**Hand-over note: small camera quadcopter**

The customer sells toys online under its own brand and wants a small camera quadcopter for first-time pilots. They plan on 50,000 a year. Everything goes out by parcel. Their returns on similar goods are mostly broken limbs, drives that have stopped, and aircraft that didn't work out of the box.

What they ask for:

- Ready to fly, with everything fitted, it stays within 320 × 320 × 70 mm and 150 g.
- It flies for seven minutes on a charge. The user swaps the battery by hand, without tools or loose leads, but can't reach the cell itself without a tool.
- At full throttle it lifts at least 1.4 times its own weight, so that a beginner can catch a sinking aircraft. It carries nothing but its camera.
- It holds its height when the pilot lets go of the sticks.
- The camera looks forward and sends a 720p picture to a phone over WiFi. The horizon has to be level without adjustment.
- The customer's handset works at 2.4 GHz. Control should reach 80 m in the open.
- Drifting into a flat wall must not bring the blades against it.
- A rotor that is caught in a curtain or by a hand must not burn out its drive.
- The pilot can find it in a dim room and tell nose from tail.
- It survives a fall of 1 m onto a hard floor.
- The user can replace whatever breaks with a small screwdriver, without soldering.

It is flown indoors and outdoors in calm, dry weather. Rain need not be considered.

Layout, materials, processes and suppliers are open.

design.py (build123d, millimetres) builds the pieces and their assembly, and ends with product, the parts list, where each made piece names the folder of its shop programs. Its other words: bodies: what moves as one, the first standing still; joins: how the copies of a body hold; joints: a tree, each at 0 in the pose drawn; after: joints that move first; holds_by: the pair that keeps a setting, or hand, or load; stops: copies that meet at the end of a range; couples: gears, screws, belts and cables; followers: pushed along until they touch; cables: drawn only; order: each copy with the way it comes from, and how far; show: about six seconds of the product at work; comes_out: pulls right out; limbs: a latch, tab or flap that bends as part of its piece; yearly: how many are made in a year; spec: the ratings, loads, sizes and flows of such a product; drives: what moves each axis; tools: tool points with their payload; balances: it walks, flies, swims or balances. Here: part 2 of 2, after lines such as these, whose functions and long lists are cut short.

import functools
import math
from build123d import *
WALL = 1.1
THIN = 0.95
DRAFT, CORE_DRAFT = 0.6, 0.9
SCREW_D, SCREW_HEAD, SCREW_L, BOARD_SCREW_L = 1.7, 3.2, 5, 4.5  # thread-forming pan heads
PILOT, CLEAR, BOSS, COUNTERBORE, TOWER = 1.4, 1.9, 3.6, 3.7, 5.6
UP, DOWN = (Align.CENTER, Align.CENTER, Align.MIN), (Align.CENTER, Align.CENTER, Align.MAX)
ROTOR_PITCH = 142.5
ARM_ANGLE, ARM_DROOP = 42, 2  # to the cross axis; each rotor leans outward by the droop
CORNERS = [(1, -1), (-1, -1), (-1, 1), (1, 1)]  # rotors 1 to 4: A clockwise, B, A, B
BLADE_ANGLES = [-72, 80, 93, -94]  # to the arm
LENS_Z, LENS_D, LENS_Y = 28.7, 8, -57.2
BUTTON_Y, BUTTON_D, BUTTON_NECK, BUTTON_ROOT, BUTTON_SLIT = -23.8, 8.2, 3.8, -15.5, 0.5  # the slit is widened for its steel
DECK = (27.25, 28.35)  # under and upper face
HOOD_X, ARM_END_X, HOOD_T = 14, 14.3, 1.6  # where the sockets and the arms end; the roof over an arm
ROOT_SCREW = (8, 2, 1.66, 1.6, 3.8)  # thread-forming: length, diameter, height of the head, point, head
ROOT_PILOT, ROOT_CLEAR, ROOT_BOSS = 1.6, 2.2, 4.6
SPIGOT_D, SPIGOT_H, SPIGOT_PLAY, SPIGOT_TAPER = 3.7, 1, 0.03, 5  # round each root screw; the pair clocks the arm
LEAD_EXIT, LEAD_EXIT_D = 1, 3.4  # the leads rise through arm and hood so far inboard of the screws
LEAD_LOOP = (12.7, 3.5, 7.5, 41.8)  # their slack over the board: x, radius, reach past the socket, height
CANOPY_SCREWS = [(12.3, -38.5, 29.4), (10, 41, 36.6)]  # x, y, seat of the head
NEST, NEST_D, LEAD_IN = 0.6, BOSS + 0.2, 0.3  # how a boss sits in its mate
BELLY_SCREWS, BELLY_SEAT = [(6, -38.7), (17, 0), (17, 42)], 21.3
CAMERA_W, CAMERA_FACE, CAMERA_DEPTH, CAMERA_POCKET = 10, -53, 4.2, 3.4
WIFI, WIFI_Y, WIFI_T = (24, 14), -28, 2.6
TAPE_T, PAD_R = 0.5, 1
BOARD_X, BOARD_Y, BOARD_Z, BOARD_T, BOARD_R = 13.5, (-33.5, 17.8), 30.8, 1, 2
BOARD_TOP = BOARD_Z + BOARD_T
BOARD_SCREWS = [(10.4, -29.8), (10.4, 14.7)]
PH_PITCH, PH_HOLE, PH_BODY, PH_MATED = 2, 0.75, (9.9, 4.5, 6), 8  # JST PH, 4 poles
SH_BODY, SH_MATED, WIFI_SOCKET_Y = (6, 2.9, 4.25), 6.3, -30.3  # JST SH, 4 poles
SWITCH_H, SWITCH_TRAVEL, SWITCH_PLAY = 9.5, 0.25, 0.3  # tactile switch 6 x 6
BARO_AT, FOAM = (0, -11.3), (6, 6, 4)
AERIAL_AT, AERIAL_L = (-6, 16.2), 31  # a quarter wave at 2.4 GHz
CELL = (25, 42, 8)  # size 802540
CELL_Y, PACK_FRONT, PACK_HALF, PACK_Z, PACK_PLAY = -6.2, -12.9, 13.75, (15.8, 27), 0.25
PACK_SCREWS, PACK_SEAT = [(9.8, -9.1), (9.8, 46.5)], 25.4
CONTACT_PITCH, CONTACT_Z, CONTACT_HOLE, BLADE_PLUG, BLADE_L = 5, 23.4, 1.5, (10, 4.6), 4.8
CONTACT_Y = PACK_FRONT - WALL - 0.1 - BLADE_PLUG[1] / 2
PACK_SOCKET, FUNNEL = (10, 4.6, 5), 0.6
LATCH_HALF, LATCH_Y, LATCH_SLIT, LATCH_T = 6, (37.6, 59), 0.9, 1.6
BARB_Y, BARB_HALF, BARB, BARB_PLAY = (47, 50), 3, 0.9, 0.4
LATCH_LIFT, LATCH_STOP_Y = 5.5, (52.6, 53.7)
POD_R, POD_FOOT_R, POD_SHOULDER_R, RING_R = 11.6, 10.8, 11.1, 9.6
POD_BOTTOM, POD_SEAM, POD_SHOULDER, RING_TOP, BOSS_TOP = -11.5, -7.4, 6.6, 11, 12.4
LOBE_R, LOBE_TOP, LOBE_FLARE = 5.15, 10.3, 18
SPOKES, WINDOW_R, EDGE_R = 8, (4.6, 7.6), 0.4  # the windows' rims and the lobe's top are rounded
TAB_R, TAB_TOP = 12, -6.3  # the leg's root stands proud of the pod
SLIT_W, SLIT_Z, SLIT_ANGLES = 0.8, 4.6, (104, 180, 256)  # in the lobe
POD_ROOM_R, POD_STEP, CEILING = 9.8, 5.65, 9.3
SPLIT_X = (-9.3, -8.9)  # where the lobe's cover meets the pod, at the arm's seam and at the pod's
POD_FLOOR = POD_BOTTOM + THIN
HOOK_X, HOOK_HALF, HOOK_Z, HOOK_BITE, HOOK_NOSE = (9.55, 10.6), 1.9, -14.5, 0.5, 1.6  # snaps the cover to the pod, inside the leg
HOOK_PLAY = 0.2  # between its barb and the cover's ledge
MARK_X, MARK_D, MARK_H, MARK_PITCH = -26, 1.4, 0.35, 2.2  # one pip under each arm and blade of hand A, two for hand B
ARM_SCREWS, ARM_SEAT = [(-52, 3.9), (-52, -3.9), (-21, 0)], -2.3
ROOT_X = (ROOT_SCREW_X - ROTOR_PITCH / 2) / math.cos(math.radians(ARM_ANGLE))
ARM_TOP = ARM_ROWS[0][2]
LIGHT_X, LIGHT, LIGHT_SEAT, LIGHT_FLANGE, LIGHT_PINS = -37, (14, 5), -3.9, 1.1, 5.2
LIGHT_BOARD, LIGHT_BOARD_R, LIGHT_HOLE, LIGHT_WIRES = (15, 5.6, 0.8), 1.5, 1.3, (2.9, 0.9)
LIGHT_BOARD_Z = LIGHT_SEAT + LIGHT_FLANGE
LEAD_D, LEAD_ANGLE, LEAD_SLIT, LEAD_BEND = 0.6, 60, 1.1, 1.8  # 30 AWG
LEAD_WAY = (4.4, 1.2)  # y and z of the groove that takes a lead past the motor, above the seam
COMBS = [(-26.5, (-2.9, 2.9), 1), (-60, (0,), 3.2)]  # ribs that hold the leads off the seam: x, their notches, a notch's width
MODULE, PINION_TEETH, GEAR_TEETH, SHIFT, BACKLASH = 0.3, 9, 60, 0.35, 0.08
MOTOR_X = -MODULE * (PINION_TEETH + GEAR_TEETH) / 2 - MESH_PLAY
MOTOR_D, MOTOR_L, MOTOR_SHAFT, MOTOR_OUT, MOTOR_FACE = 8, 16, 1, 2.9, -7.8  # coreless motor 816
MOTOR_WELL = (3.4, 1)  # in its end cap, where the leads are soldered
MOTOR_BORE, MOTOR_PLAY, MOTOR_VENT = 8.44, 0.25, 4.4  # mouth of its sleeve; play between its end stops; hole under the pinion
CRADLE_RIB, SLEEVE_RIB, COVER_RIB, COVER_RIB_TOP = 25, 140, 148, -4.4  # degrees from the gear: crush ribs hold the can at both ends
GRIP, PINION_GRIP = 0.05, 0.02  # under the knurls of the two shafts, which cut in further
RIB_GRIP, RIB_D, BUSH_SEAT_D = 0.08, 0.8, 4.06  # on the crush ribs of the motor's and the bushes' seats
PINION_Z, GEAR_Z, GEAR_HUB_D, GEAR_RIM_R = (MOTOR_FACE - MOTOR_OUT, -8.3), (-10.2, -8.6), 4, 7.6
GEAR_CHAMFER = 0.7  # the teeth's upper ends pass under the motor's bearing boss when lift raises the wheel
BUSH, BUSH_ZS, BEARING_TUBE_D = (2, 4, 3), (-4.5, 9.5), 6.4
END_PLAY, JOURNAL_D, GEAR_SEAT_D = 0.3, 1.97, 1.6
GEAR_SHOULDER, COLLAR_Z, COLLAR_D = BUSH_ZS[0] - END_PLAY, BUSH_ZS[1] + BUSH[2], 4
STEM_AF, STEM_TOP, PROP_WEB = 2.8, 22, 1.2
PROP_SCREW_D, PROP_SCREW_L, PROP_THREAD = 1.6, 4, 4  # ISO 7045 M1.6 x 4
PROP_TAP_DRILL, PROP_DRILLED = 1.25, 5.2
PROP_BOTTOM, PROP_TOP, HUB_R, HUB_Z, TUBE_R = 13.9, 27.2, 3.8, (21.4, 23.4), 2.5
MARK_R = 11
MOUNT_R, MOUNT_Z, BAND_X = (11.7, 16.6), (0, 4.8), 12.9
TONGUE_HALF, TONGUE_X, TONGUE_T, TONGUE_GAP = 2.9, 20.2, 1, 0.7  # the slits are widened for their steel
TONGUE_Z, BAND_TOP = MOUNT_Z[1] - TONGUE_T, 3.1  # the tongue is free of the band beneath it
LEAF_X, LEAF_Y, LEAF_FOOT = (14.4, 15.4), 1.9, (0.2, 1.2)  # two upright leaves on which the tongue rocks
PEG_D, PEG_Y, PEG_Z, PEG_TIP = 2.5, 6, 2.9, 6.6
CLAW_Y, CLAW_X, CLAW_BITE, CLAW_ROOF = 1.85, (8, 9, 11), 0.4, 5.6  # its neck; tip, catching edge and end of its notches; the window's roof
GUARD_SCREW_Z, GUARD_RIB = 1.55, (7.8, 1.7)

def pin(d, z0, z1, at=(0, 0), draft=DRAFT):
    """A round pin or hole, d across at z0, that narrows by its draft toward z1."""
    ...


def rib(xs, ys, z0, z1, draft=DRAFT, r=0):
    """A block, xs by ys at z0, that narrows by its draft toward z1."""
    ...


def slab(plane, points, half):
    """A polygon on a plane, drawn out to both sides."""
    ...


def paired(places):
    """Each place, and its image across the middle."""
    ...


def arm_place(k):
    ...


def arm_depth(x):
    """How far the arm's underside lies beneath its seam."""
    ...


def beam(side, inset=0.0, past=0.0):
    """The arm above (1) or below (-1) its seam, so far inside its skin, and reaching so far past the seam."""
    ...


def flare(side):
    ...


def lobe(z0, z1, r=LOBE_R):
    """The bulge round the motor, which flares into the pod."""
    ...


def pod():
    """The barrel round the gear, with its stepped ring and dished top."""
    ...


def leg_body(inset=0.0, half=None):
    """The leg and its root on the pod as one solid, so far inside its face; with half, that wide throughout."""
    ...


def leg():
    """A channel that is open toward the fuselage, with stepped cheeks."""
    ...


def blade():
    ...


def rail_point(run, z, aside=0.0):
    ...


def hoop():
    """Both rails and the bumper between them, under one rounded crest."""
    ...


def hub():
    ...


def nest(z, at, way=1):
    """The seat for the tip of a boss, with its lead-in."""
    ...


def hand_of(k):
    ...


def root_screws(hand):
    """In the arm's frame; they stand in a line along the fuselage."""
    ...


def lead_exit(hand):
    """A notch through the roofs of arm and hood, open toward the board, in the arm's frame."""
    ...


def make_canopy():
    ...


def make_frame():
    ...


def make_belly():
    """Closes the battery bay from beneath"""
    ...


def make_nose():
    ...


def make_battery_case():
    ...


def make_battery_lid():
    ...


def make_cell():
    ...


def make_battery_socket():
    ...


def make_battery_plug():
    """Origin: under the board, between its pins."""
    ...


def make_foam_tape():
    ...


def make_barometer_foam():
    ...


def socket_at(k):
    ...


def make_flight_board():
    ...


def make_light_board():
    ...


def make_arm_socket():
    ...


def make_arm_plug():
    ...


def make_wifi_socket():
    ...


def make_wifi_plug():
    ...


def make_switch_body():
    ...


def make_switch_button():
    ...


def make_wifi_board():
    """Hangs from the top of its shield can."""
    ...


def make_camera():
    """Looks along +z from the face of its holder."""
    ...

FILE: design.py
def make_camera_lens():
    r, seat = LENS_D / 2 - 0.7, CAMERA_FACE - LENS_Y - 0.9
    with BuildPart() as lens:
        with BuildSketch(Plane.XZ):
            with BuildLine():
                Polyline((0, seat + 0.8), (0, seat), (r, seat), (r, seat + 0.7), (1.2, seat + 0.4))
                RadiusArc((1.2, seat + 0.4), (0, seat + 0.8), -2)
            make_face()
        revolve(axis=Axis.Z)
    return lens.part


# ================================================================ arms
def pod_side(less=0.0):
    """What belongs to the arm's top: all above its seam, and the pod's barrel down to the cover."""
    return slab(Plane.XZ, [(-100, -less), (SPLIT_X[0] - less, -less), (SPLIT_X[1] - less, POD_SEAM - less), (40, POD_SEAM - less), (40, 40), (-100, 40)], 40)


def arm_end(hand):
    """Cuts the root off along the battery bay."""
    reach = ARM_END_X - ROTOR_PITCH / 2
    return slab(Plane.XZ, [(reach, 0), (reach + 0.5, 10), (reach - 30, 10), (reach - 30, -10), (reach + 0.5, -10)], 90).rotate(Axis.Z, hand * ARM_ANGLE)


def about_motor(shape, angle):
    return Pos(MOTOR_X, 0, 0) * Rot(0, 0, angle) * shape


def lobe_slits():
    return [about_motor(rib((3.5, 8), (-SLIT_W / 2 - 0.05, SLIT_W / 2 + 0.05), LOBE_TOP + 0.2, SLIT_Z), angle) for angle in SLIT_ANGLES]


def across_pod(d, y, z, x0, x1):
    return Solid.make_cylinder(d / 2, x1 - x0, Plane((x0, y, z), x_dir=(0, 0, 1), z_dir=(1, 0, 0)))


def guard_holes(out=14):
    """Two peg holes, the screw's pilot, and the claw's window with a ramp at each side of its sill."""
    sill, half, crest = TONGUE_Z - 0.05, TONGUE_HALF + 0.15, TONGUE_Z + CLAW_BITE
    ramp = slab(Plane.XZ, [(6, sill), (CLAW_X[2] - 0.2, sill), (CLAW_X[1] + 0.7, crest), (6, crest)], (half - CLAW_Y - 0.1) / 2)
    window = rib((GUARD_RIB[0] - 0.5, out), (-half, half), sill, CLAW_ROOF, 0) - [Pos(0, side * (half + CLAW_Y + 0.1) / 2, 0) * ramp for side in (1, -1)]
    return [window, across_pod(PILOT, 0, GUARD_SCREW_Z, GUARD_RIB[0] - 0.5, out), *(across_pod(PEG_D + 0.15, side * PEG_Y, PEG_Z, PEG_TIP - 0.5, out) for side in (1, -1))]


def motor_rib(angle, z0, z1):
    """A crush rib along the motor's can, which enters over its tapered end at z1."""
    at, way = ((MOTOR_D - RIB_GRIP) / 2 + RIB_D / 2, 0), math.copysign(0.6, z1 - z0)
    return about_motor(pin(RIB_D, z0, z1 - way, at, 0) + pin(RIB_D, z1 - way, z1, at, 20), angle)


def lead_slit(side, more=0.0):
    half = LEAD_SLIT / 2 + 0.1 + more
    return about_motor(rib((3, 5.5 + more), (-half, half), -0.1, CEILING), side * LEAD_ANGLE)


def hook_slot(more=0.0):
    """The hook's way through the cover, with room to spring back."""
    half = HOOK_HALF + 0.15 + more
    return rib((HOOK_X[0] - HOOK_BITE - 0.25 - more, HOOK_X[1] + 0.1 + more), (-half, half), TAB_TOP + 0.5, HOOK_Z - 0.1)


def hand_marks(hand, x, y, z0, z1):
    return [pin(MARK_D + 2 * abs(z1 - z0) * math.tan(math.radians(10)), z0, z1, (x - n * MARK_PITCH, y), 10) for n in range(1 if hand > 0 else 2)]


@functools.cache
def arm_top_blank():
    ceiling, tube_end = ARM_TOP - WALL, BUSH_ZS[0] + 0.1
    with BuildPart() as top:
        bulge = lobe(0, LOBE_TOP)
        add(bulge.fillet(EDGE_R, bulge.edges().group_by(Axis.Z)[-1]))
        add(pod() & pod_side())
        add([beam(1), flare(1), flare(-1) & pod_side()])
        add(pin(2 * MOUNT_R[0] + 0.06, 0, MOUNT_Z[1] - 0.1) & rib((6.8, 14), (-14, 14), 0, 6))  # the guard is clamped against this seat
        add((beam(1, WALL, 1) & rib((-100, MOTOR_X - 3.2), (-20, 20), -2, 10)) - pin(2 * LOBE_R, CEILING, -2, (MOTOR_X, 0)), mode=Mode.SUBTRACT)
        with BuildPart(mode=Mode.PRIVATE) as room:
            add(pin(2 * POD_ROOM_R, POD_SEAM, POD_STEP, draft=CORE_DRAFT))
            add(pin(2 * (RING_R - 1.05), POD_STEP, CEILING, draft=CORE_DRAFT))
            add(rib((MOTOR_X - 2, -6), (-5, 5), POD_SEAM - 1, 0))
            sleeve = pin(2 * LOBE_R + 0.4, CEILING, POD_SEAM, (MOTOR_X, 0))  # its side toward the gear runs down to the motor's face, and sets the mesh
            add(sleeve - rib((MOTOR_X - 8, MOTOR_X + 3.2), (-8, 8), POD_SEAM - 1, 0), mode=Mode.SUBTRACT)
            add(pin(BEARING_TUBE_D, CEILING, tube_end), mode=Mode.SUBTRACT)
            add(rib((MOTOR_X, 0), (-0.6, 0.6), CEILING, tube_end + 0.5), mode=Mode.SUBTRACT)  # ties the sleeve to the bearing tube
            add(rib((GUARD_RIB[0], 13), (-GUARD_RIB[1], GUARD_RIB[1]), CEILING, 0), mode=Mode.SUBTRACT)  # takes the guard's screw
            add(rib((HOOK_X[0] - 0.15, 13), (-HOOK_HALF - 0.15, HOOK_HALF + 0.15), POD_STEP, POD_SEAM), mode=Mode.SUBTRACT)  # roots the hook
        add(room.part, mode=Mode.SUBTRACT)
        add(pin(MOTOR_BORE, POD_SEAM, CEILING, (MOTOR_X, 0)), mode=Mode.SUBTRACT)  # takes the 816 motor
        way_y, way_z = LEAD_WAY
        for side in (1, -1):  # ways for its leads, ribs that grip it and pips that stop it
            add(lead_slit(side), mode=Mode.SUBTRACT)
            add(rib((MOTOR_X - 5.5, MOTOR_X + 2.2), (side * (way_y - 0.9), side * (way_y + 0.45)), -0.1, way_z + 1), mode=Mode.SUBTRACT)
            add([motor_rib(side * CRADLE_RIB, CEILING, POD_SEAM), motor_rib(side * SLEEVE_RIB, CEILING, 0)])
            add(about_motor(pin(1.4, CEILING, MOTOR_FACE + MOTOR_L, (2.6, 0)), side * SLEEVE_RIB))
        add(lobe_slits(), mode=Mode.SUBTRACT)
        add(pin(3.2, tube_end, BUSH_ZS[1]), mode=Mode.SUBTRACT)
        for z0, z1 in ((tube_end, BUSH_ZS[0] + BUSH[2]), (BUSH_ZS[1], BOSS_TOP)):
            with BuildSketch(Plane.XY.offset(z0)):
                Circle(BUSH_SEAT_D / 2)
                with PolarLocations((BUSH[1] - RIB_GRIP + RIB_D) / 2, 6, 30):
                    Circle(RIB_D / 2, mode=Mode.SUBTRACT)
            extrude(amount=z1 - z0, mode=Mode.SUBTRACT)
        add([pin(BUSH[1] + 0.3, tube_end, tube_end + 0.4, draft=30), pin(BUSH[1] + 0.3, BOSS_TOP, BOSS_TOP - 0.4, draft=30)], mode=Mode.SUBTRACT)
        with BuildSketch(Plane.XY.offset(CEILING)):  # windows between the spokes
            with BuildSketch(mode=Mode.PRIVATE) as window:
                spread = math.tan(math.pi / SPOKES)
                Polygon(*[(r, side * (r * spread - 0.85)) for r, side in zip(WINDOW_R + WINDOW_R[::-1], (-1, -1, 1, 1))], align=None)
                fillet(vertices(), 0.8)
            with PolarLocations(0, SPOKES):
                add(window.sketch)
        extrude(amount=3, taper=-2, mode=Mode.SUBTRACT)
        fillet([e for e in edges(Select.LAST) if e.bounding_box().min.Z > LOBE_TOP and WINDOW_R[0] - 0.3 < math.hypot(e.center().X, e.center().Y) < WINDOW_R[1] + 0.3], EDGE_R)
        add(guard_holes(), mode=Mode.SUBTRACT)
        root, face, barb = HOOK_X[0] + 0.1, HOOK_X[1] - 0.1, HOOK_X[1] + HOOK_BITE
        add(rib(HOOK_X, (-HOOK_HALF, HOOK_HALF), POD_SEAM, HOOK_Z))
        add(slab(Plane.XZ, [(root, HOOK_Z), (barb, HOOK_Z), (barb, HOOK_Z - 0.4), (face - 0.2, HOOK_Z - HOOK_NOSE), (root, HOOK_Z - HOOK_NOSE)], HOOK_HALF - 0.1))
        for at in ARM_SCREWS:
            add(pin(BOSS, ceiling + 0.3, ARM_SEAT + WALL, at))
            add(pin(PILOT, ARM_SEAT + WALL, ceiling, at), mode=Mode.SUBTRACT)
        for x, ys, width in COMBS:
            notches = [rib((x - 2, x + 2), (y - width / 2, y + width / 2), 0, ceiling + 1) for y in ys]
            add((rib((x - 0.5, x + 0.5), (-10, 10), ARM_TOP, 0.3) & beam(1, WALL / 2)) - notches)
        for x in (LIGHT_X - LIGHT_PINS, LIGHT_X + LIGHT_PINS):  # posts that locate and press the light board
            add(pin(2.2, ceiling + 0.3, LIGHT_BOARD_Z + LIGHT_BOARD[2], (x, 0)))
            add(pin(LIGHT_HOLE - 0.3, 0, LIGHT_BOARD_Z - 0.3, (x, 0), 0))
    return top.part


@functools.cache
def arm_bottom_blank():
    inside = beam(-1, WALL / 2, 1)
    with BuildPart() as bottom:
        add(pod() - pod_side())
        add(lobe(0, POD_BOTTOM) - pod_side())
        add([beam(-1) - pod_side(), flare(-1) - pod_side()])
        add(leg() - pin(2 * POD_FOOT_R + 0.5, TAB_TOP + 1, POD_SEAM))
        add(rib((HOOK_X[1] - 0.3, 14), (-3, 3), POD_BOTTOM + 0.2, HOOK_Z + HOOK_PLAY) & leg_body(0.6))  # the hook catches under this ledge
        add(pin(2 * POD_ROOM_R + 0.1, 1, POD_FLOOR), mode=Mode.SUBTRACT)
        add(lobe(1, POD_FLOOR, LOBE_R - THIN), mode=Mode.SUBTRACT)
        add(beam(-1, WALL, 1), mode=Mode.SUBTRACT)
        add([hook_slot(), pin(MOTOR_VENT, POD_FLOOR, POD_BOTTOM, (MOTOR_X, 0))], mode=Mode.SUBTRACT)
        for angle in (115, 180, 245):  # ledges that stop the motor
            add(about_motor(rib((2.8, 4.6), (-0.5, 0.5), POD_FLOOR, MOTOR_FACE - MOTOR_PLAY), angle))
        add([motor_rib(side * COVER_RIB, POD_FLOOR, COVER_RIB_TOP) for side in (1, -1)])  # press its front end into the cradle
        for y in (-1.6, 1.6):  # carry a knock on the leg to the nearest screw
            add(rib((ARM_SCREWS[2][0], MOTOR_X - MOTOR_D / 2 - 0.3), (y - 0.6, y + 0.6), -6, -0.2) & inside)
        for at in ARM_SCREWS:
            add(pin(TOWER + 0.4, -8, ARM_SEAT + WALL + NEST, at) & inside)
            add(pin(COUNTERBORE + 0.1, -8, ARM_SEAT, at), mode=Mode.SUBTRACT)
            add(pin(CLEAR, ARM_SEAT, ARM_SEAT + WALL, at, 0), mode=Mode.SUBTRACT)
            add(nest(ARM_SEAT + WALL, at), mode=Mode.SUBTRACT)
        length, width = LIGHT
        add(rib((LIGHT_X - length / 2 - 1.2, LIGHT_X + length / 2 + 1.2), (-width / 2 - 1.1, width / 2 + 1.1), -7, LIGHT_SEAT, r=3) & inside)  # seat of the lens
        add(rib((LIGHT_X - length / 2 - 0.1, LIGHT_X + length / 2 + 0.1), (-width / 2 - 0.1, width / 2 + 0.1), LIGHT_SEAT, -8, 0, 2.1), mode=Mode.SUBTRACT)
    return bottom.part


def arm_top(hand):
    """Its roof is clamped between the hood and the bottom's two bosses, and takes the hood's spigots."""
    with BuildPart() as top:
        add(arm_top_blank())
        add([arm_end(hand), lead_exit(hand)], mode=Mode.SUBTRACT)
        for at in root_screws(hand):
            add(pin(ROOT_BOSS + 0.2, ARM_TOP - WALL - 2, ARM_TOP - WALL, at), mode=Mode.SUBTRACT)
            add(pin(SPIGOT_D + 2 * SPIGOT_PLAY, ARM_TOP + 0.1, ARM_TOP - WALL - 0.1, at, SPIGOT_TAPER), mode=Mode.SUBTRACT)
    return top.part


def arm_bottom(hand):
    """Two bosses, tied to its flanks and to each other, take the root screws."""
    screws, inside = root_screws(hand), beam(-1, WALL / 2, 4)
    with BuildPart() as bottom:
        add(arm_bottom_blank())
        add((Pos(ROOT_X, 0, 0) * Rot(0, 0, hand * ARM_ANGLE) * rib((-0.55, 0.55), (-15, 15), -8, -0.2)) & inside)
        for at in screws:
            add(pin(ROOT_BOSS, -8, ARM_TOP - WALL, at) & inside)
            add(pin(ROOT_PILOT + 0.06, ARM_TOP - WALL, ARM_TOP - ROOT_SCREW[0] - 1.5, at), mode=Mode.SUBTRACT)
        add(arm_end(hand), mode=Mode.SUBTRACT)
        add(hand_marks(hand, MARK_X, 0, 0.5 - arm_depth(MARK_X), -arm_depth(MARK_X) - MARK_H))
    return bottom.part


def mirrored(shape):
    with BuildPart() as other_hand:
        add(shape)
        mirror(about=Plane.XZ, mode=Mode.REPLACE)
    return other_hand.part


def make_arm_top_a():
    return arm_top(1)


def make_arm_top_b():
    return arm_top(-1)


def make_arm_bottom_a():
    return arm_bottom(1)


def make_arm_bottom_b():
    return arm_bottom(-1)


def make_light_lens():
    """A clear trough with a flange, which stands on z = 0"""
    length, width = LIGHT
    with BuildPart() as lens:
        with BuildSketch():
            RectangleRounded(length + 2, width + 1.8, 2.9)
        extrude(amount=LIGHT_FLANGE)
        with BuildSketch():
            RectangleRounded(length, width, 2)
        extrude(amount=-LIGHT_SEAT - arm_depth(LIGHT_X) - 0.1, taper=1)
        fillet(edges().group_by(Axis.Z)[0], 0.5)
        with BuildSketch(Plane.XY.offset(LIGHT_FLANGE)):
            RectangleRounded(length - 2 * WALL, width - 2 * WALL, 0.9)
        extrude(amount=-LIGHT_SEAT - arm_depth(LIGHT_X) - 0.1, taper=1, mode=Mode.SUBTRACT)
    return lens.part


# ================================================================ drive
def spur(teeth, shift):
    """An involute outline, pressure angle 20 degrees, with a tooth on +x."""
    pressure = math.radians(20)
    pitch = MODULE * teeth / 2
    base, root, tip = pitch * math.cos(pressure), pitch - MODULE * (1.25 - shift), pitch + MODULE * (1 + shift)
    involute = lambda angle: math.tan(angle) - angle
    thick = MODULE * (math.pi / 2 + 2 * shift * math.tan(pressure)) - BACKLASH * teeth / (PINION_TEETH + GEAR_TEETH)
    half = lambda r: thick / 2 / pitch + involute(pressure) - involute(math.acos(min(base / r, 1)))
    start = max(base, root)
    with BuildSketch() as outline:
        with BuildLine():
            for k in range(teeth):
                at = lambda r, side, n=k: Vector(r, 0).rotate(Axis.Z, math.degrees(2 * math.pi * n / teeth + side * half(r)))
                for side in (-1, 1):
                    ThreePointArc(at(start, side), at((2 * start + tip) / 3, side), at(tip, side))
                    if root < base:
                        Line(at(root, side), at(start, side))
                Line(at(tip, -1), at(tip, 1))
                Line(at(root, 1), at(root, -1, k + 1))
        make_face()
    return outline.sketch


def make_spur_gear():
    """A webbed wheel whose hub takes the rotor's lift to the lower bush"""
    low, high = GEAR_Z
    tip = MODULE * (GEAR_TEETH / 2 + 1 - SHIFT)
    with BuildPart() as gear:
        with BuildSketch(Plane.XY.offset(low)):
            add(spur(GEAR_TEETH, -SHIFT), rotation=180 / GEAR_TEETH)
        extrude(amount=high - low)
        with BuildSketch(Plane.XZ):
            Polygon((tip - GEAR_CHAMFER, high), (tip + GEAR_CHAMFER, high - 2 * GEAR_CHAMFER), (tip + GEAR_CHAMFER, high), align=None)
        revolve(axis=Axis.Z, mode=Mode.SUBTRACT)
        add(pin(2 * GEAR_RIM_R, high, low + 1, draft=2), mode=Mode.SUBTRACT)
        add(pin(GEAR_HUB_D, low + 1, GEAR_SHOULDER))
        with Locations((0, 0, GEAR_SHOULDER)):
            CounterSinkHole((GEAR_SEAT_D - GRIP) / 2, GEAR_SEAT_D / 2 + 0.08, 8)
            with PolarLocations(4.8, 6, 30):
                Hole(1.4)
    return gear.part


def make_pinion():
    """Pressed onto the motor's shaft"""
    low, high = PINION_Z
    with BuildPart() as pinion:
        with BuildSketch(Plane.XY.offset(low)):
            add(spur(PINION_TEETH, SHIFT))
        extrude(amount=high - low)
        with Locations((0, 0, high)):
            CounterSinkHole((MOTOR_SHAFT - PINION_GRIP) / 2, MOTOR_SHAFT / 2 + 0.15)
    return pinion.part

def shaft_profile(journal=JOURNAL_D, stem=STEM_AF / math.sqrt(3)):
    """Radius and height, from the knurled end up."""
    seat, end = GEAR_SEAT_D / 2, GEAR_Z[0]
    return [(0, end), (seat - 0.2, end), (seat, end + 0.35), (seat, GEAR_SHOULDER), (journal / 2 - 0.05, GEAR_SHOULDER), (journal / 2, GEAR_SHOULDER + 0.15), (journal / 2, COLLAR_Z),
            (COLLAR_D / 2, COLLAR_Z), (COLLAR_D / 2, PROP_BOTTOM), (stem, PROP_BOTTOM), (stem, STEM_TOP - 0.3), (stem - 0.3, STEM_TOP), (0, STEM_TOP)]


def make_rotor_shaft():
    """Hexagon stem and collar, a ground journal and a knurled seat for the gear."""
    with BuildPart() as shaft:
        with BuildSketch(Plane.XZ):
            Polygon(*shaft_profile(stem=STEM_AF / math.sqrt(3) + 0.02), align=None)
        revolve(axis=Axis.Z)
        with BuildSketch(Plane.XY.offset(PROP_BOTTOM)):
            Circle(COLLAR_D)
            RegularPolygon(STEM_AF / 2, 6, major_radius=False, mode=Mode.SUBTRACT)
        extrude(amount=STEM_TOP, mode=Mode.SUBTRACT)
        with Locations((0, 0, STEM_TOP)):
            Hole(PROP_SCREW_D / 2, PROP_THREAD)  # M1.6
            Hole(PROP_TAP_DRILL / 2, PROP_DRILLED)
    return shaft.part


def make_bush():
    bore, outside, length = BUSH
    with BuildPart() as bush:
        Cylinder(outside / 2, length, align=UP)
        chamfer(edges().filter_by(GeomType.CIRCLE), 0.2)
        Hole(bore / 2)
    return bush.part


def make_motor_can():
    """Shaft down, its front face on z = 0."""
    with BuildPart() as can:
        Cylinder(MOTOR_D / 2, MOTOR_L, align=UP)
        fillet(edges().filter_by(GeomType.CIRCLE), 0.4)
        Cylinder(1.4, 0.4, align=DOWN)
        with Locations((0, 0, -0.4)):
            Cylinder(MOTOR_SHAFT / 2 + 0.03, MOTOR_L - 1.5, align=UP, mode=Mode.SUBTRACT)
        with Locations((0, 0, MOTOR_L)):
            Hole(MOTOR_WELL[0] / 2, MOTOR_WELL[1])
    return can.part


def make_motor_shaft():
    with BuildPart() as shaft:
        with Locations((0, 0, -MOTOR_OUT)):
            Cylinder(MOTOR_SHAFT / 2, MOTOR_OUT + MOTOR_L - 2.1, align=UP)
        chamfer(edges().group_by(Axis.Z)[0], 0.1)
    return shaft.part


def propeller_blank(hand):
    """Turns clockwise, and carries the pips of the given hand."""
    wing = blade()
    face = min(hit[0].Z for hit in wing.find_intersection_points(Axis((MARK_R, 0, 0), (0, 0, 1))))
    wing += hand_marks(hand, MARK_R, 0, face + 0.5, face - MARK_H)
    with BuildPart() as propeller:
        add(hub())
        with PolarLocations(0, 2):
            add(wing)
        with BuildSketch(Plane.XY.offset(PROP_BOTTOM)):  # takes the stem
            RegularPolygon(STEM_AF / 2 + 0.03, 6, major_radius=False)
        extrude(amount=STEM_TOP - PROP_BOTTOM, mode=Mode.SUBTRACT)
        add(pin(STEM_AF + 0.55, PROP_BOTTOM, PROP_BOTTOM + 0.5, draft=35), mode=Mode.SUBTRACT)
        add(pin(SCREW_HEAD + 0.7, PROP_TOP, STEM_TOP + PROP_WEB, draft=1), mode=Mode.SUBTRACT)
        add(pin(PROP_SCREW_D + 0.2, STEM_TOP, PROP_TOP, draft=0), mode=Mode.SUBTRACT)
    return propeller.part


def make_propeller_a():
    return propeller_blank(1)


def make_propeller_b():
    return mirrored(propeller_blank(-1))


def mount_pockets(more=0.0):
    return [rib((12.2 - more, 14.2 + more), (side * (4.6 - more), side * (7.2 + more)), MOUNT_Z[0] - 1, TONGUE_Z - 0.1 + more, 1) for side in (1, -1)]


def make_guard():
    low, high = MOUNT_Z
    gap, (tip, catch, neck_end) = TONGUE_HALF + TONGUE_GAP, CLAW_X
    near, far = rail_point(0.5, 0), rail_point(14, 0)
    with BuildPart() as guard:
        with BuildSketch(Plane.XY.offset(PEG_Z)):  # two blocks and the band between them
            Polygon((near.X, near.Y), (near.X, -near.Y), (far.X, -far.Y), (far.X, far.Y), align=None)
            Circle(MOUNT_R[1], mode=Mode.INTERSECT)
            with Locations((BAND_X, 0)):
                Rectangle(10, 2 * gap, align=(Align.MIN, Align.CENTER), mode=Mode.SUBTRACT)
        mount = guard.pending_faces[0]
        extrude(amount=high - PEG_Z)
        extrude(mount, amount=low - PEG_Z)
        fillet([e for e in edges().filter_by(GeomType.CIRCLE) if e.center().Z < low + 0.1], 1.5)
        fillet([e for e in edges().filter_by(GeomType.CIRCLE) if e.center().Z > high - 0.1], 0.5)
        add(rib((0, 20), (-gap, gap), BAND_TOP, high, 0), mode=Mode.SUBTRACT)
        add(mount_pockets(), mode=Mode.SUBTRACT)
        add(hoop())
        add([pin(2 * MOUNT_R[0], PEG_Z, 8, draft=-DRAFT), pin(2 * MOUNT_R[0], PEG_Z, -2, draft=-DRAFT)], mode=Mode.SUBTRACT)
        with BuildSketch(Plane.XY.offset(TONGUE_Z)):  # the tongue
            with Locations((tip, 0)):
                Rectangle(TONGUE_X - tip, 2 * TONGUE_HALF, align=(Align.MIN, Align.CENTER))
            fillet(vertices().group_by(Axis.X)[-1], 1.5)
            with Locations(*[((catch + neck_end) / 2, side * TONGUE_HALF) for side in (1, -1)]):
                Rectangle(neck_end - catch, 2 * (TONGUE_HALF - CLAW_Y), mode=Mode.SUBTRACT)
        extrude(amount=TONGUE_T)
        chamfer([e for e in edges().filter_by(Axis.Y) if abs(e.center().X - tip) < 0.01 and e.center().Z < high - 0.1], 0.3)
        for side in (1, -1):  # the leaves, each on a foot from its block, and the pegs
            leaf = [(LEAF_Y, TONGUE_Z), (LEAF_Y, LEAF_FOOT[0]), (gap + 0.6, LEAF_FOOT[0]), (gap + 0.6, LEAF_FOOT[1]), (TONGUE_HALF, LEAF_FOOT[1]), (TONGUE_HALF, TONGUE_Z)]
            add(slab(Plane.YZ.offset(sum(LEAF_X) / 2), [(side * y, z) for y, z in leaf], (LEAF_X[1] - LEAF_X[0]) / 2))
            peg = across_pod(PEG_D, side * PEG_Y, PEG_Z, PEG_TIP, MOUNT_R[0])
            add(peg.chamfer(0.4, None, peg.edges().sort_by(Axis.X)[:1]))
        add(across_pod(CLEAR, 0, GUARD_SCREW_Z, 10, BAND_X), mode=Mode.SUBTRACT)  # for the screw
    return guard.part


def make_screw(length, d=SCREW_D, head=1.4, point=1.36, across=SCREW_HEAD):
    with BuildPart() as screw:
        with BuildSketch(Plane.XZ):
            Polygon((0, -length), (max(0.15, d / 2 - point), -length), (d / 2, point - length), (d / 2, 0), (across / 2, 0), (across / 2, head - 0.6), (across / 2 - 0.5, head), (0, head), align=None)
        revolve(axis=Axis.Z)
        with Locations((0, 0, head)):
            Box(1.8, 0.4, 0.8, align=DOWN, mode=Mode.SUBTRACT)
            Box(0.4, 1.8, 0.8, align=DOWN, mode=Mode.SUBTRACT)
    return screw.part


# ================================================================ assembly
ARMS = [arm_place(k) for k in range(4)]
HAND_A, HAND_B = (0, 2), (1, 3)
TURNED_OVER = Rot(180, 0, 0)
WIFI_TOP = DECK[0] - TAPE_T
CELL_Z = PACK_Z[0] + THIN + TAPE_T
CAMERA_PLACE = Pos(0, CAMERA_FACE, LENS_Z) * Rot(90, 0, 0)
SOCKET_PLACES = [Pos(*socket_at(k), BOARD_TOP) * Rot(0, 0, 90 * CORNERS[k][0]) for k in range(4)]
WIFI_SOCKET_PLACE = Pos(0, WIFI_SOCKET_Y, BOARD_TOP)
PROP_PLACES = [place * Rot(0, 0, angle) for place, angle in zip(ARMS, BLADE_ANGLES)]

if __name__ == "__main__":
    top_a, top_b, bottom_a, bottom_b = make_arm_top_a(), make_arm_top_b(), make_arm_bottom_a(), make_arm_bottom_b()
    propeller_a, propeller_b, guard = make_propeller_a(), make_propeller_b(), make_guard()
    shaft, gear, pinion, bush = make_rotor_shaft(), make_spur_gear(), make_pinion(), make_bush()
    can, motor_shaft, lens, light = make_motor_can(), make_motor_shaft(), make_light_lens(), make_light_board()
    socket, plug, tape = make_arm_socket(), make_arm_plug(), make_foam_tape()
    screw, board_screw, root_screw = make_screw(SCREW_L), make_screw(BOARD_SCREW_L), make_screw(*ROOT_SCREW)
    propeller_screw = make_screw(PROP_SCREW_L, PROP_SCREW_D, 1.3, 0.2)
    assembly = Compound(children=[
        Location() * make_frame(),  # Frame-1
        Location() * make_canopy(),  # Canopy-1
        Location() * make_nose(),  # Nose-1
        Location() * make_belly(),  # Belly-1
        *[ARMS[k] * top_a for k in HAND_A],  # Arm top A
        *[ARMS[k] * top_b for k in HAND_B],  # Arm top B
        *[ARMS[k] * bottom_a for k in HAND_A],  # Arm bottom A
        *[ARMS[k] * bottom_b for k in HAND_B],  # Arm bottom B
        *[arm * guard for arm in ARMS],  # Guard
        PROP_PLACES[0] * propeller_a,  # Front propeller A-1
        PROP_PLACES[1] * propeller_b,  # Front propeller B-1
        PROP_PLACES[2] * propeller_a,  # Rear propeller A-1
        PROP_PLACES[3] * propeller_b,  # Rear propeller B-1
        *[place * shaft for place in PROP_PLACES],  # Rotor shaft
        *[arm * gear for arm in ARMS],  # Spur gear
        *[arm * Pos(0, 0, z) * bush for arm in ARMS for z in BUSH_ZS],  # Bush
        *[arm * Pos(MOTOR_X, 0, MOTOR_FACE) * can for arm in ARMS],  # Motor can
        *[arm * Pos(MOTOR_X, 0, MOTOR_FACE) * motor_shaft for arm in ARMS],  # Motor shaft
        *[arm * Pos(MOTOR_X, 0, 0) * pinion for arm in ARMS],  # Pinion
        *[arm * Pos(LIGHT_X, 0, LIGHT_SEAT) * lens for arm in ARMS],  # Light lens
        *[arm * Pos(LIGHT_X, 0, LIGHT_BOARD_Z + LIGHT_BOARD[2]) * TURNED_OVER * light for arm in ARMS],  # Light board
        Pos(0, 0, BOARD_Z) * make_flight_board(),  # Flight board-1
        *[place * socket for place in SOCKET_PLACES],  # Arm socket
        *[place * plug for place in SOCKET_PLACES],  # Arm plug
        WIFI_SOCKET_PLACE * make_wifi_socket(),  # WiFi socket-1
        WIFI_SOCKET_PLACE * make_wifi_plug(),  # WiFi plug-1
        Pos(0, BUTTON_Y, BOARD_TOP) * make_switch_body(),  # Switch body-1
        Pos(0, BUTTON_Y, BOARD_TOP) * make_switch_button(),  # Switch button-1
        Pos(*BARO_AT, BOARD_TOP) * make_barometer_foam(),  # Barometer foam-1
        Pos(0, CONTACT_Y, BOARD_Z) * make_battery_plug(),  # Battery plug-1
        Pos(0, WIFI_Y, WIFI_TOP) * make_wifi_board(),  # WiFi board-1
        Pos(0, WIFI_Y, WIFI_TOP) * tape,  # Foam tape-1
        CAMERA_PLACE * make_camera(),  # Camera-1
        CAMERA_PLACE * make_camera_lens(),  # Camera lens-1
        Location() * make_battery_case(),  # Battery case-1
        Location() * make_battery_lid(),  # Battery lid-1
        Pos(0, CELL_Y, CELL_Z) * make_cell(),  # Cell-1
        *[Pos(0, CELL_Y + share * CELL[1], CELL_Z - TAPE_T) * tape for share in (0.3, 0.75)],  # Foam tape
        Pos(0, PACK_FRONT, CONTACT_Z) * make_battery_socket(),  # Battery socket-1
        *[arm * Pos(*at, ARM_SEAT) * TURNED_OVER * screw for arm in ARMS for at in ARM_SCREWS],  # Arm screw
        *[ARMS[k] * Pos(*at, ARM_TOP + HOOD_T) * root_screw for k in range(4) for at in root_screws(hand_of(k))],  # Root screw
        *[Pos(*at, PACK_SEAT) * screw for at in paired(PACK_SCREWS)],  # Battery screw
        *[Pos(*at) * TURNED_OVER * screw for at in paired(CANOPY_SCREWS)],  # Canopy screw
        *[Pos(*at, BELLY_SEAT) * TURNED_OVER * screw for at in paired(BELLY_SCREWS)],  # Belly screw
        *[Pos(*at, BOARD_TOP) * board_screw for at in paired(BOARD_SCREWS)],  # Board screw
        *[arm * Pos(BAND_X, 0, GUARD_SCREW_Z) * Rot(0, 90, 0) * screw for arm in ARMS],  # Guard screw
        *[arm * Pos(0, 0, STEM_TOP + PROP_WEB) * propeller_screw for arm in ARMS],  # Propeller screw
    ])


# ================================================================ product
def on_arm(k, *point):
    return list((ARMS[k] * Pos(*point)).position)


def along_arm(k, *way):
    return list((ARMS[k] * Pos(*way)).position - ARMS[k].position)


def copies(name, count, first=1):
    return [f"{name}-{n}" for n in range(first, first + count)]


def handed(name, k):
    return f"{name} {'AB'[k % 2]}-{k // 2 + 1}"


def cable(d, finish, way, body="airframe"):
    return {"d": d, "finish": finish, "through": [[body, list(point), list(heading)] for point, heading in way]}


def arm_cable(k, side, to_motor):
    """One wire from a motor or a light, through the arm's combs, up through its hood, round a slack loop and down into the arm's plug."""
    sx, sy = CORNERS[k]
    inboard, up, down = (-1, 0, 0), (0, 0, 1), (0, 0, -1)
    lane = side * (0.5 + to_motor)  # its place among the four
    if to_motor:
        c, s, well = math.cos(math.radians(LEAD_ANGLE)), side * math.sin(math.radians(LEAD_ANGLE)), MOTOR_FACE + MOTOR_L - MOTOR_WELL[1]
        way_y, way_z = LEAD_WAY
        arch = ((1, well, up), (1 + LEAD_BEND, well + LEAD_BEND, (c, s, 0)), (1 + 2 * LEAD_BEND, well, down), (1 + 2 * LEAD_BEND, way_z + LEAD_BEND, down))
        way = [((MOTOR_X + r * c, r * s, z), heading) for r, z, heading in arch]
        way += [((MOTOR_X + 0.4, side * way_y, way_z), (-1, side * 0.1, 0)), ((MOTOR_X - 5, side * (way_y - 0.1), way_z), inboard),
                ((COMBS[0][0] + 3, side * COMBS[0][1][1], 2.2), inboard), ((LIGHT_X - LIGHT_PINS, side * 2.5, 2), inboard)]
    else:
        x, y = LIGHT_X + LIGHT_WIRES[0], side * LIGHT_WIRES[1]
        way = [((x, y, LIGHT_BOARD_Z + LIGHT_BOARD[2]), up), ((x, y, -0.6), up), ((x - 2.4, y + side * 0.2, 1.8), (-1, side * 0.15, 0)), ((LIGHT_X - LIGHT_PINS, side * 1.7, 1.8), inboard)]
    y, rise = lane * (LEAD_D + 0.1), ROOT_X - LEAD_EXIT
    way += [((ARM_SCREWS[0][0], y, 2), inboard), ((COMBS[1][0], y, 2), inboard), ((rise + 2, y, 0.9), inboard), ((rise, y, 2.9), up), ((rise, y, ARM_TOP + HOOD_T + 0.4), up),
            ((rise - 2.2, y, ARM_TOP + HOOD_T + 2.6), inboard)]
    way = [(on_arm(k, *point), along_arm(k, *heading)) for point, heading in way]
    (x, socket_y), (loop_x, r, reach, z) = socket_at(k), LEAD_LOOP
    centre, r = Vector(sx * (loop_x - r), socket_y - sy * reach, z), r + hand_of(k) * y
    pole = Vector(x, socket_y - sx * lane * PH_PITCH, BOARD_TOP + PH_MATED)
    way += [(centre + (sx * r, 0, 0), (0, -sy, 0)), (centre + (0, -sy * r, 0), (-sx, 0, 0)), (centre + (-sx * r, 0, 0), (0, sy, 0)),
            (pole + (-sx * 1.4, -sy * 1.4, 2), (sx, sy, 0)), (pole, down)]
    return cable(LEAD_D, LEAD_COLOURS[k % 2 if to_motor else 2][side < 0] + " plastic", way)


LEAD_COLOURS = [("blue", "red"), ("black", "white"), ("yellow", "green")]  # A motors, B motors, lights, the lower pole first; red, white and yellow are plus
PROPELLERS = ["Front propeller A-1", "Front propeller B-1", "Rear propeller A-1", "Rear propeller B-1"]
MOTOR = ("coreless motor 8 x 16, knurled shaft 1 x 2.9, 3.7 V, 60000 rpm, 1.8 A, in pairs: "
         "A clockwise with red and blue leads, B counter-clockwise with white and black leads")  # seen from the shaft end; A goes into arm A
CAMERA = "camera module 720p, 90 degrees, with flat cable"
SWITCH = "tactile switch 6 x 6 x 9.5, surface mount, 1.6 N"
BATTERY = ["Battery case-1", "Battery lid-1", "Cell-1", "Battery socket-1", *copies("Foam tape", 2, 2), *copies("Battery screw", 4)]
BLACK, BLUE = "#2a2a2c plastic", "#4f97e8 plastic"
RATIO = GEAR_TEETH / PINION_TEETH
LATCH_AT = [0, LATCH_Y[0], PACK_Z[0] + LATCH_T / 2]
BUTTON_TILT = math.degrees((SWITCH_PLAY + SWITCH_TRAVEL) / (BUTTON_ROOT - BUTTON_Y))


def moulded(folder, material="ABS", finish=BLACK):
    return {"folder": folder, "material": material, "finish": finish}


def arm_steps(k):
    n, up, down = k + 1, along_arm(k, 0, 0, 1), along_arm(k, 0, 0, -1)
    return [
        {"group": f"motor {n}", "steps": [{"put": [f"Motor can-{n}", f"Motor shaft-{n}"]}, {"put": [f"Pinion-{n}"], "from": down, "travel": 6}]},
        {"group": f"arm {n}", "steps": [
            {"put": [handed("Arm top", k)]},
            {"put": [f"Bush-{2 * n - 1}"], "from": down, "travel": 10},
            {"put": [f"Bush-{2 * n}"], "from": up, "travel": 6},
            {"put": [f"Rotor shaft-{n}"], "from": up, "travel": 26},
            {"put": [f"@motor {n}"], "from": down, "travel": 24},
            {"put": [f"Spur gear-{n}"], "from": down, "travel": 10},
            {"put": [f"Light board-{n}"], "from": down, "travel": 12},
            {"put": [f"Light lens-{n}"], "from": down, "travel": 12},
            {"put": [handed("Arm bottom", k)], "from": down, "travel": 15},
            {"put": copies("Arm screw", 3, 3 * k + 1), "from": down, "travel": 12},
        ]},
    ]


ABOVE, BELOW = [0, 0, 1], [0, 0, -1]
product = {
    "name": "Camera quadcopter",
    "yearly": 50000,
    "pieces": {
        "Frame": moulded("frame"),
        "Canopy": moulded("canopy", finish="#3c3c3e plastic"),
        "Nose": moulded("nose"),
        "Belly": moulded("belly"),
        "Arm top A": moulded("arm_top_a"),
        "Arm top B": moulded("arm_top_b"),
        "Arm bottom A": moulded("arm_bottom_a"),
        "Arm bottom B": moulded("arm_bottom_b"),
        "Guard": moulded("guard", "PA6"),
        "Front propeller A": moulded("propeller_a", "PP", BLUE),
        "Front propeller B": moulded("propeller_b", "PP", BLUE),
        "Rear propeller A": moulded("propeller_a", "PP"),
        "Rear propeller B": moulded("propeller_b", "PP"),
        "Rotor shaft": {"folder": "rotor_shaft", "material": "cold-heading steel C10C", "finish": "blackened steel",
                        "threads": [{"male": False, "d": PROP_SCREW_D, "pitch": 0.35, "from": [0, 0, STEM_TOP], "to": [0, 0, STEM_TOP - PROP_THREAD]}]},
        "Spur gear": moulded("spur_gear", "acetal (POM)", "black plastic"),
        "Pinion": moulded("pinion", "PA6", "white plastic"),
        "Light lens": moulded("light_lens", "PC", "clear"),
        "Light board": {"folder": "light_board", "material": "FR4", "finish": "white plastic"},
        "Flight board": {"folder": "flight_board", "material": "FR4", "finish": "blue plastic"},
        "Barometer foam": {"folder": "barometer_foam", "material": "foam", "finish": "black foam"},
        "Foam tape": {"folder": "foam_tape", "material": "foam", "finish": "white foam"},
        "Battery case": moulded("battery_case"),
        "Battery lid": moulded("battery_lid"),
        "Bush": {"bought": "sintered bronze bush 2 x 4 x 3", "material": "sintered bronze, oil-soaked", "finish": "bronze", "grams": 0.19},
        "Motor can": {"bought": MOTOR, "material": "steel, nickel plated", "finish": "nickel", "grams": 3.9},
        "Motor shaft": {"bought": MOTOR, "material": "stainless steel", "finish": "steel", "grams": 0.15},
        "Arm socket": {"bought": "JST PH socket B4B-PH-K, 4 poles, 2 A", "material": "PA66", "finish": "white plastic", "grams": 0.2},
        "Arm plug": {"bought": "JST PH plug PHR-4, 4 poles, 2 A", "material": "PA66", "finish": "white plastic", "grams": 0.2},
        "WiFi socket": {"bought": "JST SH socket BM04B-SRSS, 4 poles, 1 A", "material": "PA66", "finish": "white plastic", "grams": 0.1},
        "WiFi plug": {"bought": "JST SH plug SHR-04V, 4 poles, 1 A", "material": "PA66", "finish": "white plastic", "grams": 0.1},
        "Switch body": {"bought": SWITCH, "material": "pa6", "finish": "black plastic", "grams": 0.25},
        "Switch button": {"bought": SWITCH, "material": "pom", "finish": "grey plastic", "grams": 0.09},
        "Battery plug": {"bought": "battery blade plug for boards, 2 poles, pitch 5, 10 A", "material": "PA66 and plated brass", "finish": "black plastic", "grams": 0.8},
        "Battery socket": {"bought": "battery blade socket, 2 poles, pitch 5, 10 A", "material": "PA66 and plated brass", "finish": "black plastic", "grams": 0.5},
        "Cell": {"bought": "lithium polymer pouch cell 802540, 3.7 V, 650 mAh, 25 C, with 10 A protection board and thermistor", "material": "foil pouch, lithium polymer", "finish": "silver foil", "grams": 17},
        "WiFi board": {"bought": "WiFi video board 2.4 GHz for a 720p camera, 3.7 V 0.35 A", "material": "FR4", "finish": "blue plastic", "grams": 2},
        "Camera": {"bought": CAMERA, "material": "plastic", "finish": "#4a4a4c plastic", "grams": 0.8},
        "Camera lens": {"bought": CAMERA, "material": "glass", "finish": "black glass", "grams": 0.05},
        **{name: {"bought": f"TAPPING {SCREW_D}x{SCREW_L}"} for name in ("Arm screw", "Canopy screw", "Belly screw", "Battery screw")},
        "Root screw": {"bought": f"TAPPING {ROOT_SCREW[1]}x{ROOT_SCREW[0]}"},
        "Guard screw": {"bought": f"TAPPING {SCREW_D}x{SCREW_L}", "finish": "blackened steel"},
        "Board screw": {"bought": f"TAPPING {SCREW_D}x{BOARD_SCREW_L}"},
        "Propeller screw": {"bought": f"ISO7045 M{PROP_SCREW_D}x{PROP_SCREW_L}"},  # bought with a nylon locking patch
    },
    "bodies": {
        "airframe": ["Frame-1"],
        **{f"rotor {k + 1}": [PROPELLERS[k], f"Rotor shaft-{k + 1}", f"Spur gear-{k + 1}", f"Propeller screw-{k + 1}"] for k in range(4)},
        **{f"armature {n}": [f"Motor shaft-{n}", f"Pinion-{n}"] for n in range(1, 5)},
        "battery": BATTERY,
        "switch": ["Switch button-1"],
    },
    "joins": [
        *[[f"Bush-{2 * k + n}", handed("Arm top", k), "press"] for k in range(4) for n in (1, 2)],
        *[[f"Motor can-{k + 1}", handed("Arm top", k), "press"] for k in range(4)],
        *[[handed("Arm bottom", k), handed("Arm top", k), "snap"] for k in range(4)],  # the hook inside the leg
        *[[f"Guard-{k + 1}", handed("Arm top", k), "snap"] for k in range(4)],  # holds the guard until its screw is in
        *[[f"Pinion-{n}", f"Motor shaft-{n}", "press"] for n in range(1, 5)],
        *[[f"Spur gear-{n}", f"Rotor shaft-{n}", "press"] for n in range(1, 5)],
        *[[f"Arm plug-{n}", f"Arm socket-{n}", "press"] for n in range(1, 5)],  # plugs hold by their contacts and pull out by hand
        ["WiFi plug-1", "WiFi socket-1", "press"],
        *[[part, "Flight board-1", "solder"] for part in (*copies("Arm socket", 4), "WiFi socket-1", "Switch body-1", "Battery plug-1")],
        ["Barometer foam-1", "Flight board-1", "glue"],
        ["Foam tape-1", "Frame-1", "glue"],
        ["WiFi board-1", "Foam tape-1", "glue"],
        ["Camera-1", "Nose-1", "glue"],
        *[[tape, other, "glue"] for tape in copies("Foam tape", 2, 2) for other in ("Battery case-1", "Cell-1")],
    ],
    "joints": [
        *[{"name": f"rotor {k + 1}", "type": "hinge", "on": "airframe", "moves": f"rotor {k + 1}", "at": on_arm(k, 0, 0, 0), "axis": along_arm(k, 0, 0, 1)} for k in range(4)],
        *[{"name": f"motor {k + 1}", "type": "hinge", "on": "airframe", "moves": f"armature {k + 1}", "at": on_arm(k, MOTOR_X, 0, 0), "axis": along_arm(k, 0, 0, 1)} for k in range(4)],
        {"name": "battery", "type": "slide", "on": "airframe", "moves": "battery", "at": [0, 0, CONTACT_Z], "axis": [0, 1, 0], "range": [0, 70], "comes_out": True,
         "after": {"latch": LATCH_LIFT}, "holds_by": ["latch", "Belly-1"]},
        {"name": "switch", "type": "slide", "on": "airframe", "moves": "switch", "at": [0, BUTTON_Y, BOARD_TOP + SWITCH_H], "axis": BELOW, "range": [0, SWITCH_TRAVEL]},
    ],
    "stops": [{"joint": "latch", "at": LATCH_LIFT, "between": ["latch", "Battery lid-1"]}],
    "limbs": [
        {"name": "latch", "of": "Battery case-1", "box": [[-LATCH_HALF - 0.3, LATCH_Y[0], PACK_Z[0] - BARB - 0.3], [LATCH_HALF + 0.3, LATCH_Y[1] + 0.3, PACK_Z[0] + LATCH_T + 0.3]],
         "at": LATCH_AT, "axis": [1, 0, 0], "range": [0, LATCH_LIFT]},
        {"name": "power button", "of": "Canopy-1", "box": [[-BUTTON_D / 2 - 0.2, BUTTON_Y - BUTTON_D / 2 - 0.2, 40], [BUTTON_D / 2 + 0.2, BUTTON_ROOT, 49]],
         "at": [0, BUTTON_ROOT, 46.2], "axis": [1, 0, 0], "range": [0, BUTTON_TILT]},
    ],
    "followers": [{"joint": "switch", "between": ["Switch button-1", "power button"], "toward": -1}],
    "couples": [{"follows": f"motor {n}", "drive": f"rotor {n}", "ratio": -RATIO, "between": [f"Pinion-{n}", f"Spur gear-{n}"]} for n in range(1, 5)],
    # The motor gives 0.58 mN m for each ampere over 0.15, and the gears pass nine tenths of it: rated is at 1.4 A, peak at 1.8 A.
    # A rotor hovers at 5600 rpm on 3.6 mN m and 1.2 A; at 7000 rpm it lifts 0.52 N, so the four lift 1.6 times the weight.
    "drives": [{"joint": f"rotor {n}", "by": [f"Motor can-{n}", f"Motor shaft-{n}"], "rated": 0.0043, "peak": 0.0057, "speed": 42000, "brake": False} for n in range(1, 5)],
    # No payload is rated; the camera is all that it carries.
    "tools": [{"on": "Camera-1", "at": [0, LENS_Y, LENS_Z], "payload_kg": 0}],
    "balances": True,
    # Rails: VBAT, 3.7 V from the cell through its protection board, the blade socket and the blade plug J1; 4.1 A in hover, 7.7 A at most.
    #        +3V0, 3 V 60 mA from the regulator U5, for the processor U1, the inertial sensor U2, the barometer U3 and the radio U4.
    # Motors 1 to 4: VBAT, switched by Q1 to Q4 with 2 A freewheel diodes; outer poles of the plugs at J2 to J5 (2 A), two wires in each arm.
    #        A winding of 0.48 ohm would take 7.7 A when blocked, so each switch has a shunt, R13 to R16, that the processor reads at 1 kHz:
    #        it shortens the pulses to hold each motor to 1.8 A, and stops all four if one stays at that limit on under half throttle for 0.2 s.
    # Lights: VBAT, 15 mA each, switched by Q5; inner poles of the same plugs, two wires in each arm.
    # J2 to J5 have one pin-out: 1 motor minus, 2 light plus, 3 light minus, 4 motor plus. Two motors of each hand are bought:
    #        those of hand B have their plus lead on the other brush, and so turn the other way
    # WiFi board: VBAT switched by Q6, 0.35 A, and a serial line, by four wires from J6; the camera hangs on it by its flat cable.
    # Power button SW1 wakes the processor. The handset's stop button turns Q1 to Q4 off by radio. There are no brakes or encoders.
    "cables": [
        *[arm_cable(k, side, to_motor) for k in range(4) for to_motor in (True, False) for side in (1, -1)],
        *[cable(LEAD_D, f"{colour} plastic", [((x, WIFI_Y - WIFI[1] / 2 + 0.6, WIFI_TOP - WIFI_T + 1.1), (0, -1, 0)), ((x, -36.6, WIFI_TOP + 0.7), ABOVE), ((x, -35.5, BOARD_TOP + SH_MATED), ABOVE),
                                              ((x, (WIFI_SOCKET_Y - 35.5) / 2, BOARD_TOP + SH_MATED + 2.4), (0, 1, 0)), ((x, WIFI_SOCKET_Y, BOARD_TOP + SH_MATED), BELOW)])
          for x, colour in zip((-1.5, -0.5, 0.5, 1.5), ("red", "black", "green", "white"))],
        cable(0.2, "orange plastic", [((0, CAMERA_FACE + CAMERA_DEPTH, LENS_Z - 3.5), (0, 1, 0)), ((0, WIFI_Y - WIFI[1] / 2, WIFI_TOP - WIFI_T - 0.5), (0, 1, 0))]),
        # the aerial, a stiff wire whose far end is free
        cable(0.6, "grey plastic", [((*AERIAL_AT, BOARD_TOP), ABOVE), ((AERIAL_AT[0], AERIAL_AT[1] + 4, BOARD_TOP + 4), (0, 1, 0)), ((AERIAL_AT[0], AERIAL_AT[1] + AERIAL_L - 2.3, BOARD_TOP + 4), (0, 1, 0))]),
        *[cable(1.5, f"{colour} plastic", [((side * CONTACT_PITCH / 2, y, CONTACT_Z), (0, 1, 0)) for y in (PACK_FRONT + PACK_SOCKET[1], CELL_Y)], "battery")
          for side, colour in ((1, "red"), (-1, "black"))],
    ],
    "order": [
        *[step for k in range(4) for step in arm_steps(k)],
        {"group": "flight board", "steps": [
            {"put": ["Flight board-1"]},
            {"put": ["Switch body-1", "Switch button-1"], "from": ABOVE, "travel": 5},
            {"put": [*copies("Arm socket", 4), "WiFi socket-1", "Barometer foam-1"], "from": ABOVE, "travel": 15},
            {"put": ["Battery plug-1"], "from": BELOW, "travel": 6},
        ]},
        {"group": "nose", "steps": [{"put": ["Nose-1"]}, {"put": ["Camera-1", "Camera lens-1"], "from": [0, 1, 0], "travel": 25}]},
        {"group": "battery", "steps": [
            {"put": ["Battery case-1"]},
            {"put": copies("Foam tape", 2, 2), "from": ABOVE, "travel": 12},
            {"put": ["Cell-1", "Battery socket-1"], "from": ABOVE, "travel": 12},
            {"put": ["Battery lid-1"], "from": ABOVE, "travel": 10},
            {"put": copies("Battery screw", 4), "from": ABOVE, "travel": 8},
        ]},
        {"put": ["Frame-1"]},
        # Each arm's plug goes ahead of it through the socket's open end; its leads are then laid up into the hood's notch, clear of the board's way.
        *[{"put": [f"@arm {k + 1}"], "from": along_arm(k, 0, 0, -1), "travel": 25} for k in range(4)],
        *[{"put": copies("Root screw", 2, 2 * k + 1), "from": along_arm(k, 0, 0, 1), "travel": 18} for k in range(4)],
        {"put": ["@flight board"], "from": ABOVE, "travel": 28},
        {"put": copies("Board screw", 4), "from": ABOVE, "travel": 18},
        {"put": ["Foam tape-1"], "from": BELOW, "travel": 12},
        {"put": ["WiFi board-1"], "from": BELOW, "travel": 12},
        {"put": [*copies("Arm plug", 4), "WiFi plug-1"], "from": ABOVE, "travel": 14},
        {"put": ["@nose"], "from": ABOVE, "travel": 26},
        {"put": ["Canopy-1"], "from": ABOVE, "travel": 18},
        {"put": copies("Canopy screw", 4), "from": BELOW, "travel": 25},
        {"put": ["Belly-1"], "from": BELOW, "travel": 15},
        {"put": copies("Belly screw", 6), "from": BELOW, "travel": 14},
        *[{"put": [part], "from": along_arm(k, 0, 0, 1), "travel": 12} for k in range(4) for part in (PROPELLERS[k], f"Propeller screw-{k + 1}")],
        *[{"put": [f"{part}-{k + 1}"], "from": along_arm(k, 1, 0, 0), "travel": 14} for k in range(4) for part in ("Guard", "Guard screw")],
        {"put": ["@battery"], "from": [0, 1, 0], "travel": 72},
    ],
    "show": [
        {"move": {"latch": LATCH_LIFT}, "seconds": 0.2},
        {"move": {"battery": 45}, "seconds": 0.6},
        {"move": {"battery": 0}, "seconds": 0.6},
        {"move": {"latch": 0}, "seconds": 0.2},
        {"move": {"power button": BUTTON_TILT}, "seconds": 0.3},
        {"move": {"power button": 0}, "light": True, "seconds": 0.3},
        {"move": {f"rotor {k + 1}": (360 if k % 2 else -360) for k in range(4)}, "seconds": 1.2},
        {"move": {f"rotor {k + 1}": (2520 if k % 2 else -2520) for k in range(4)}, "seconds": 3, "steady": True},
    ],
    "spec": {"size": [288, 280, 60], "grams": 120, "volts": 3.7, "watts": 15, "run_hours": 7 / 60},  # size over the guards; watts in hover
}
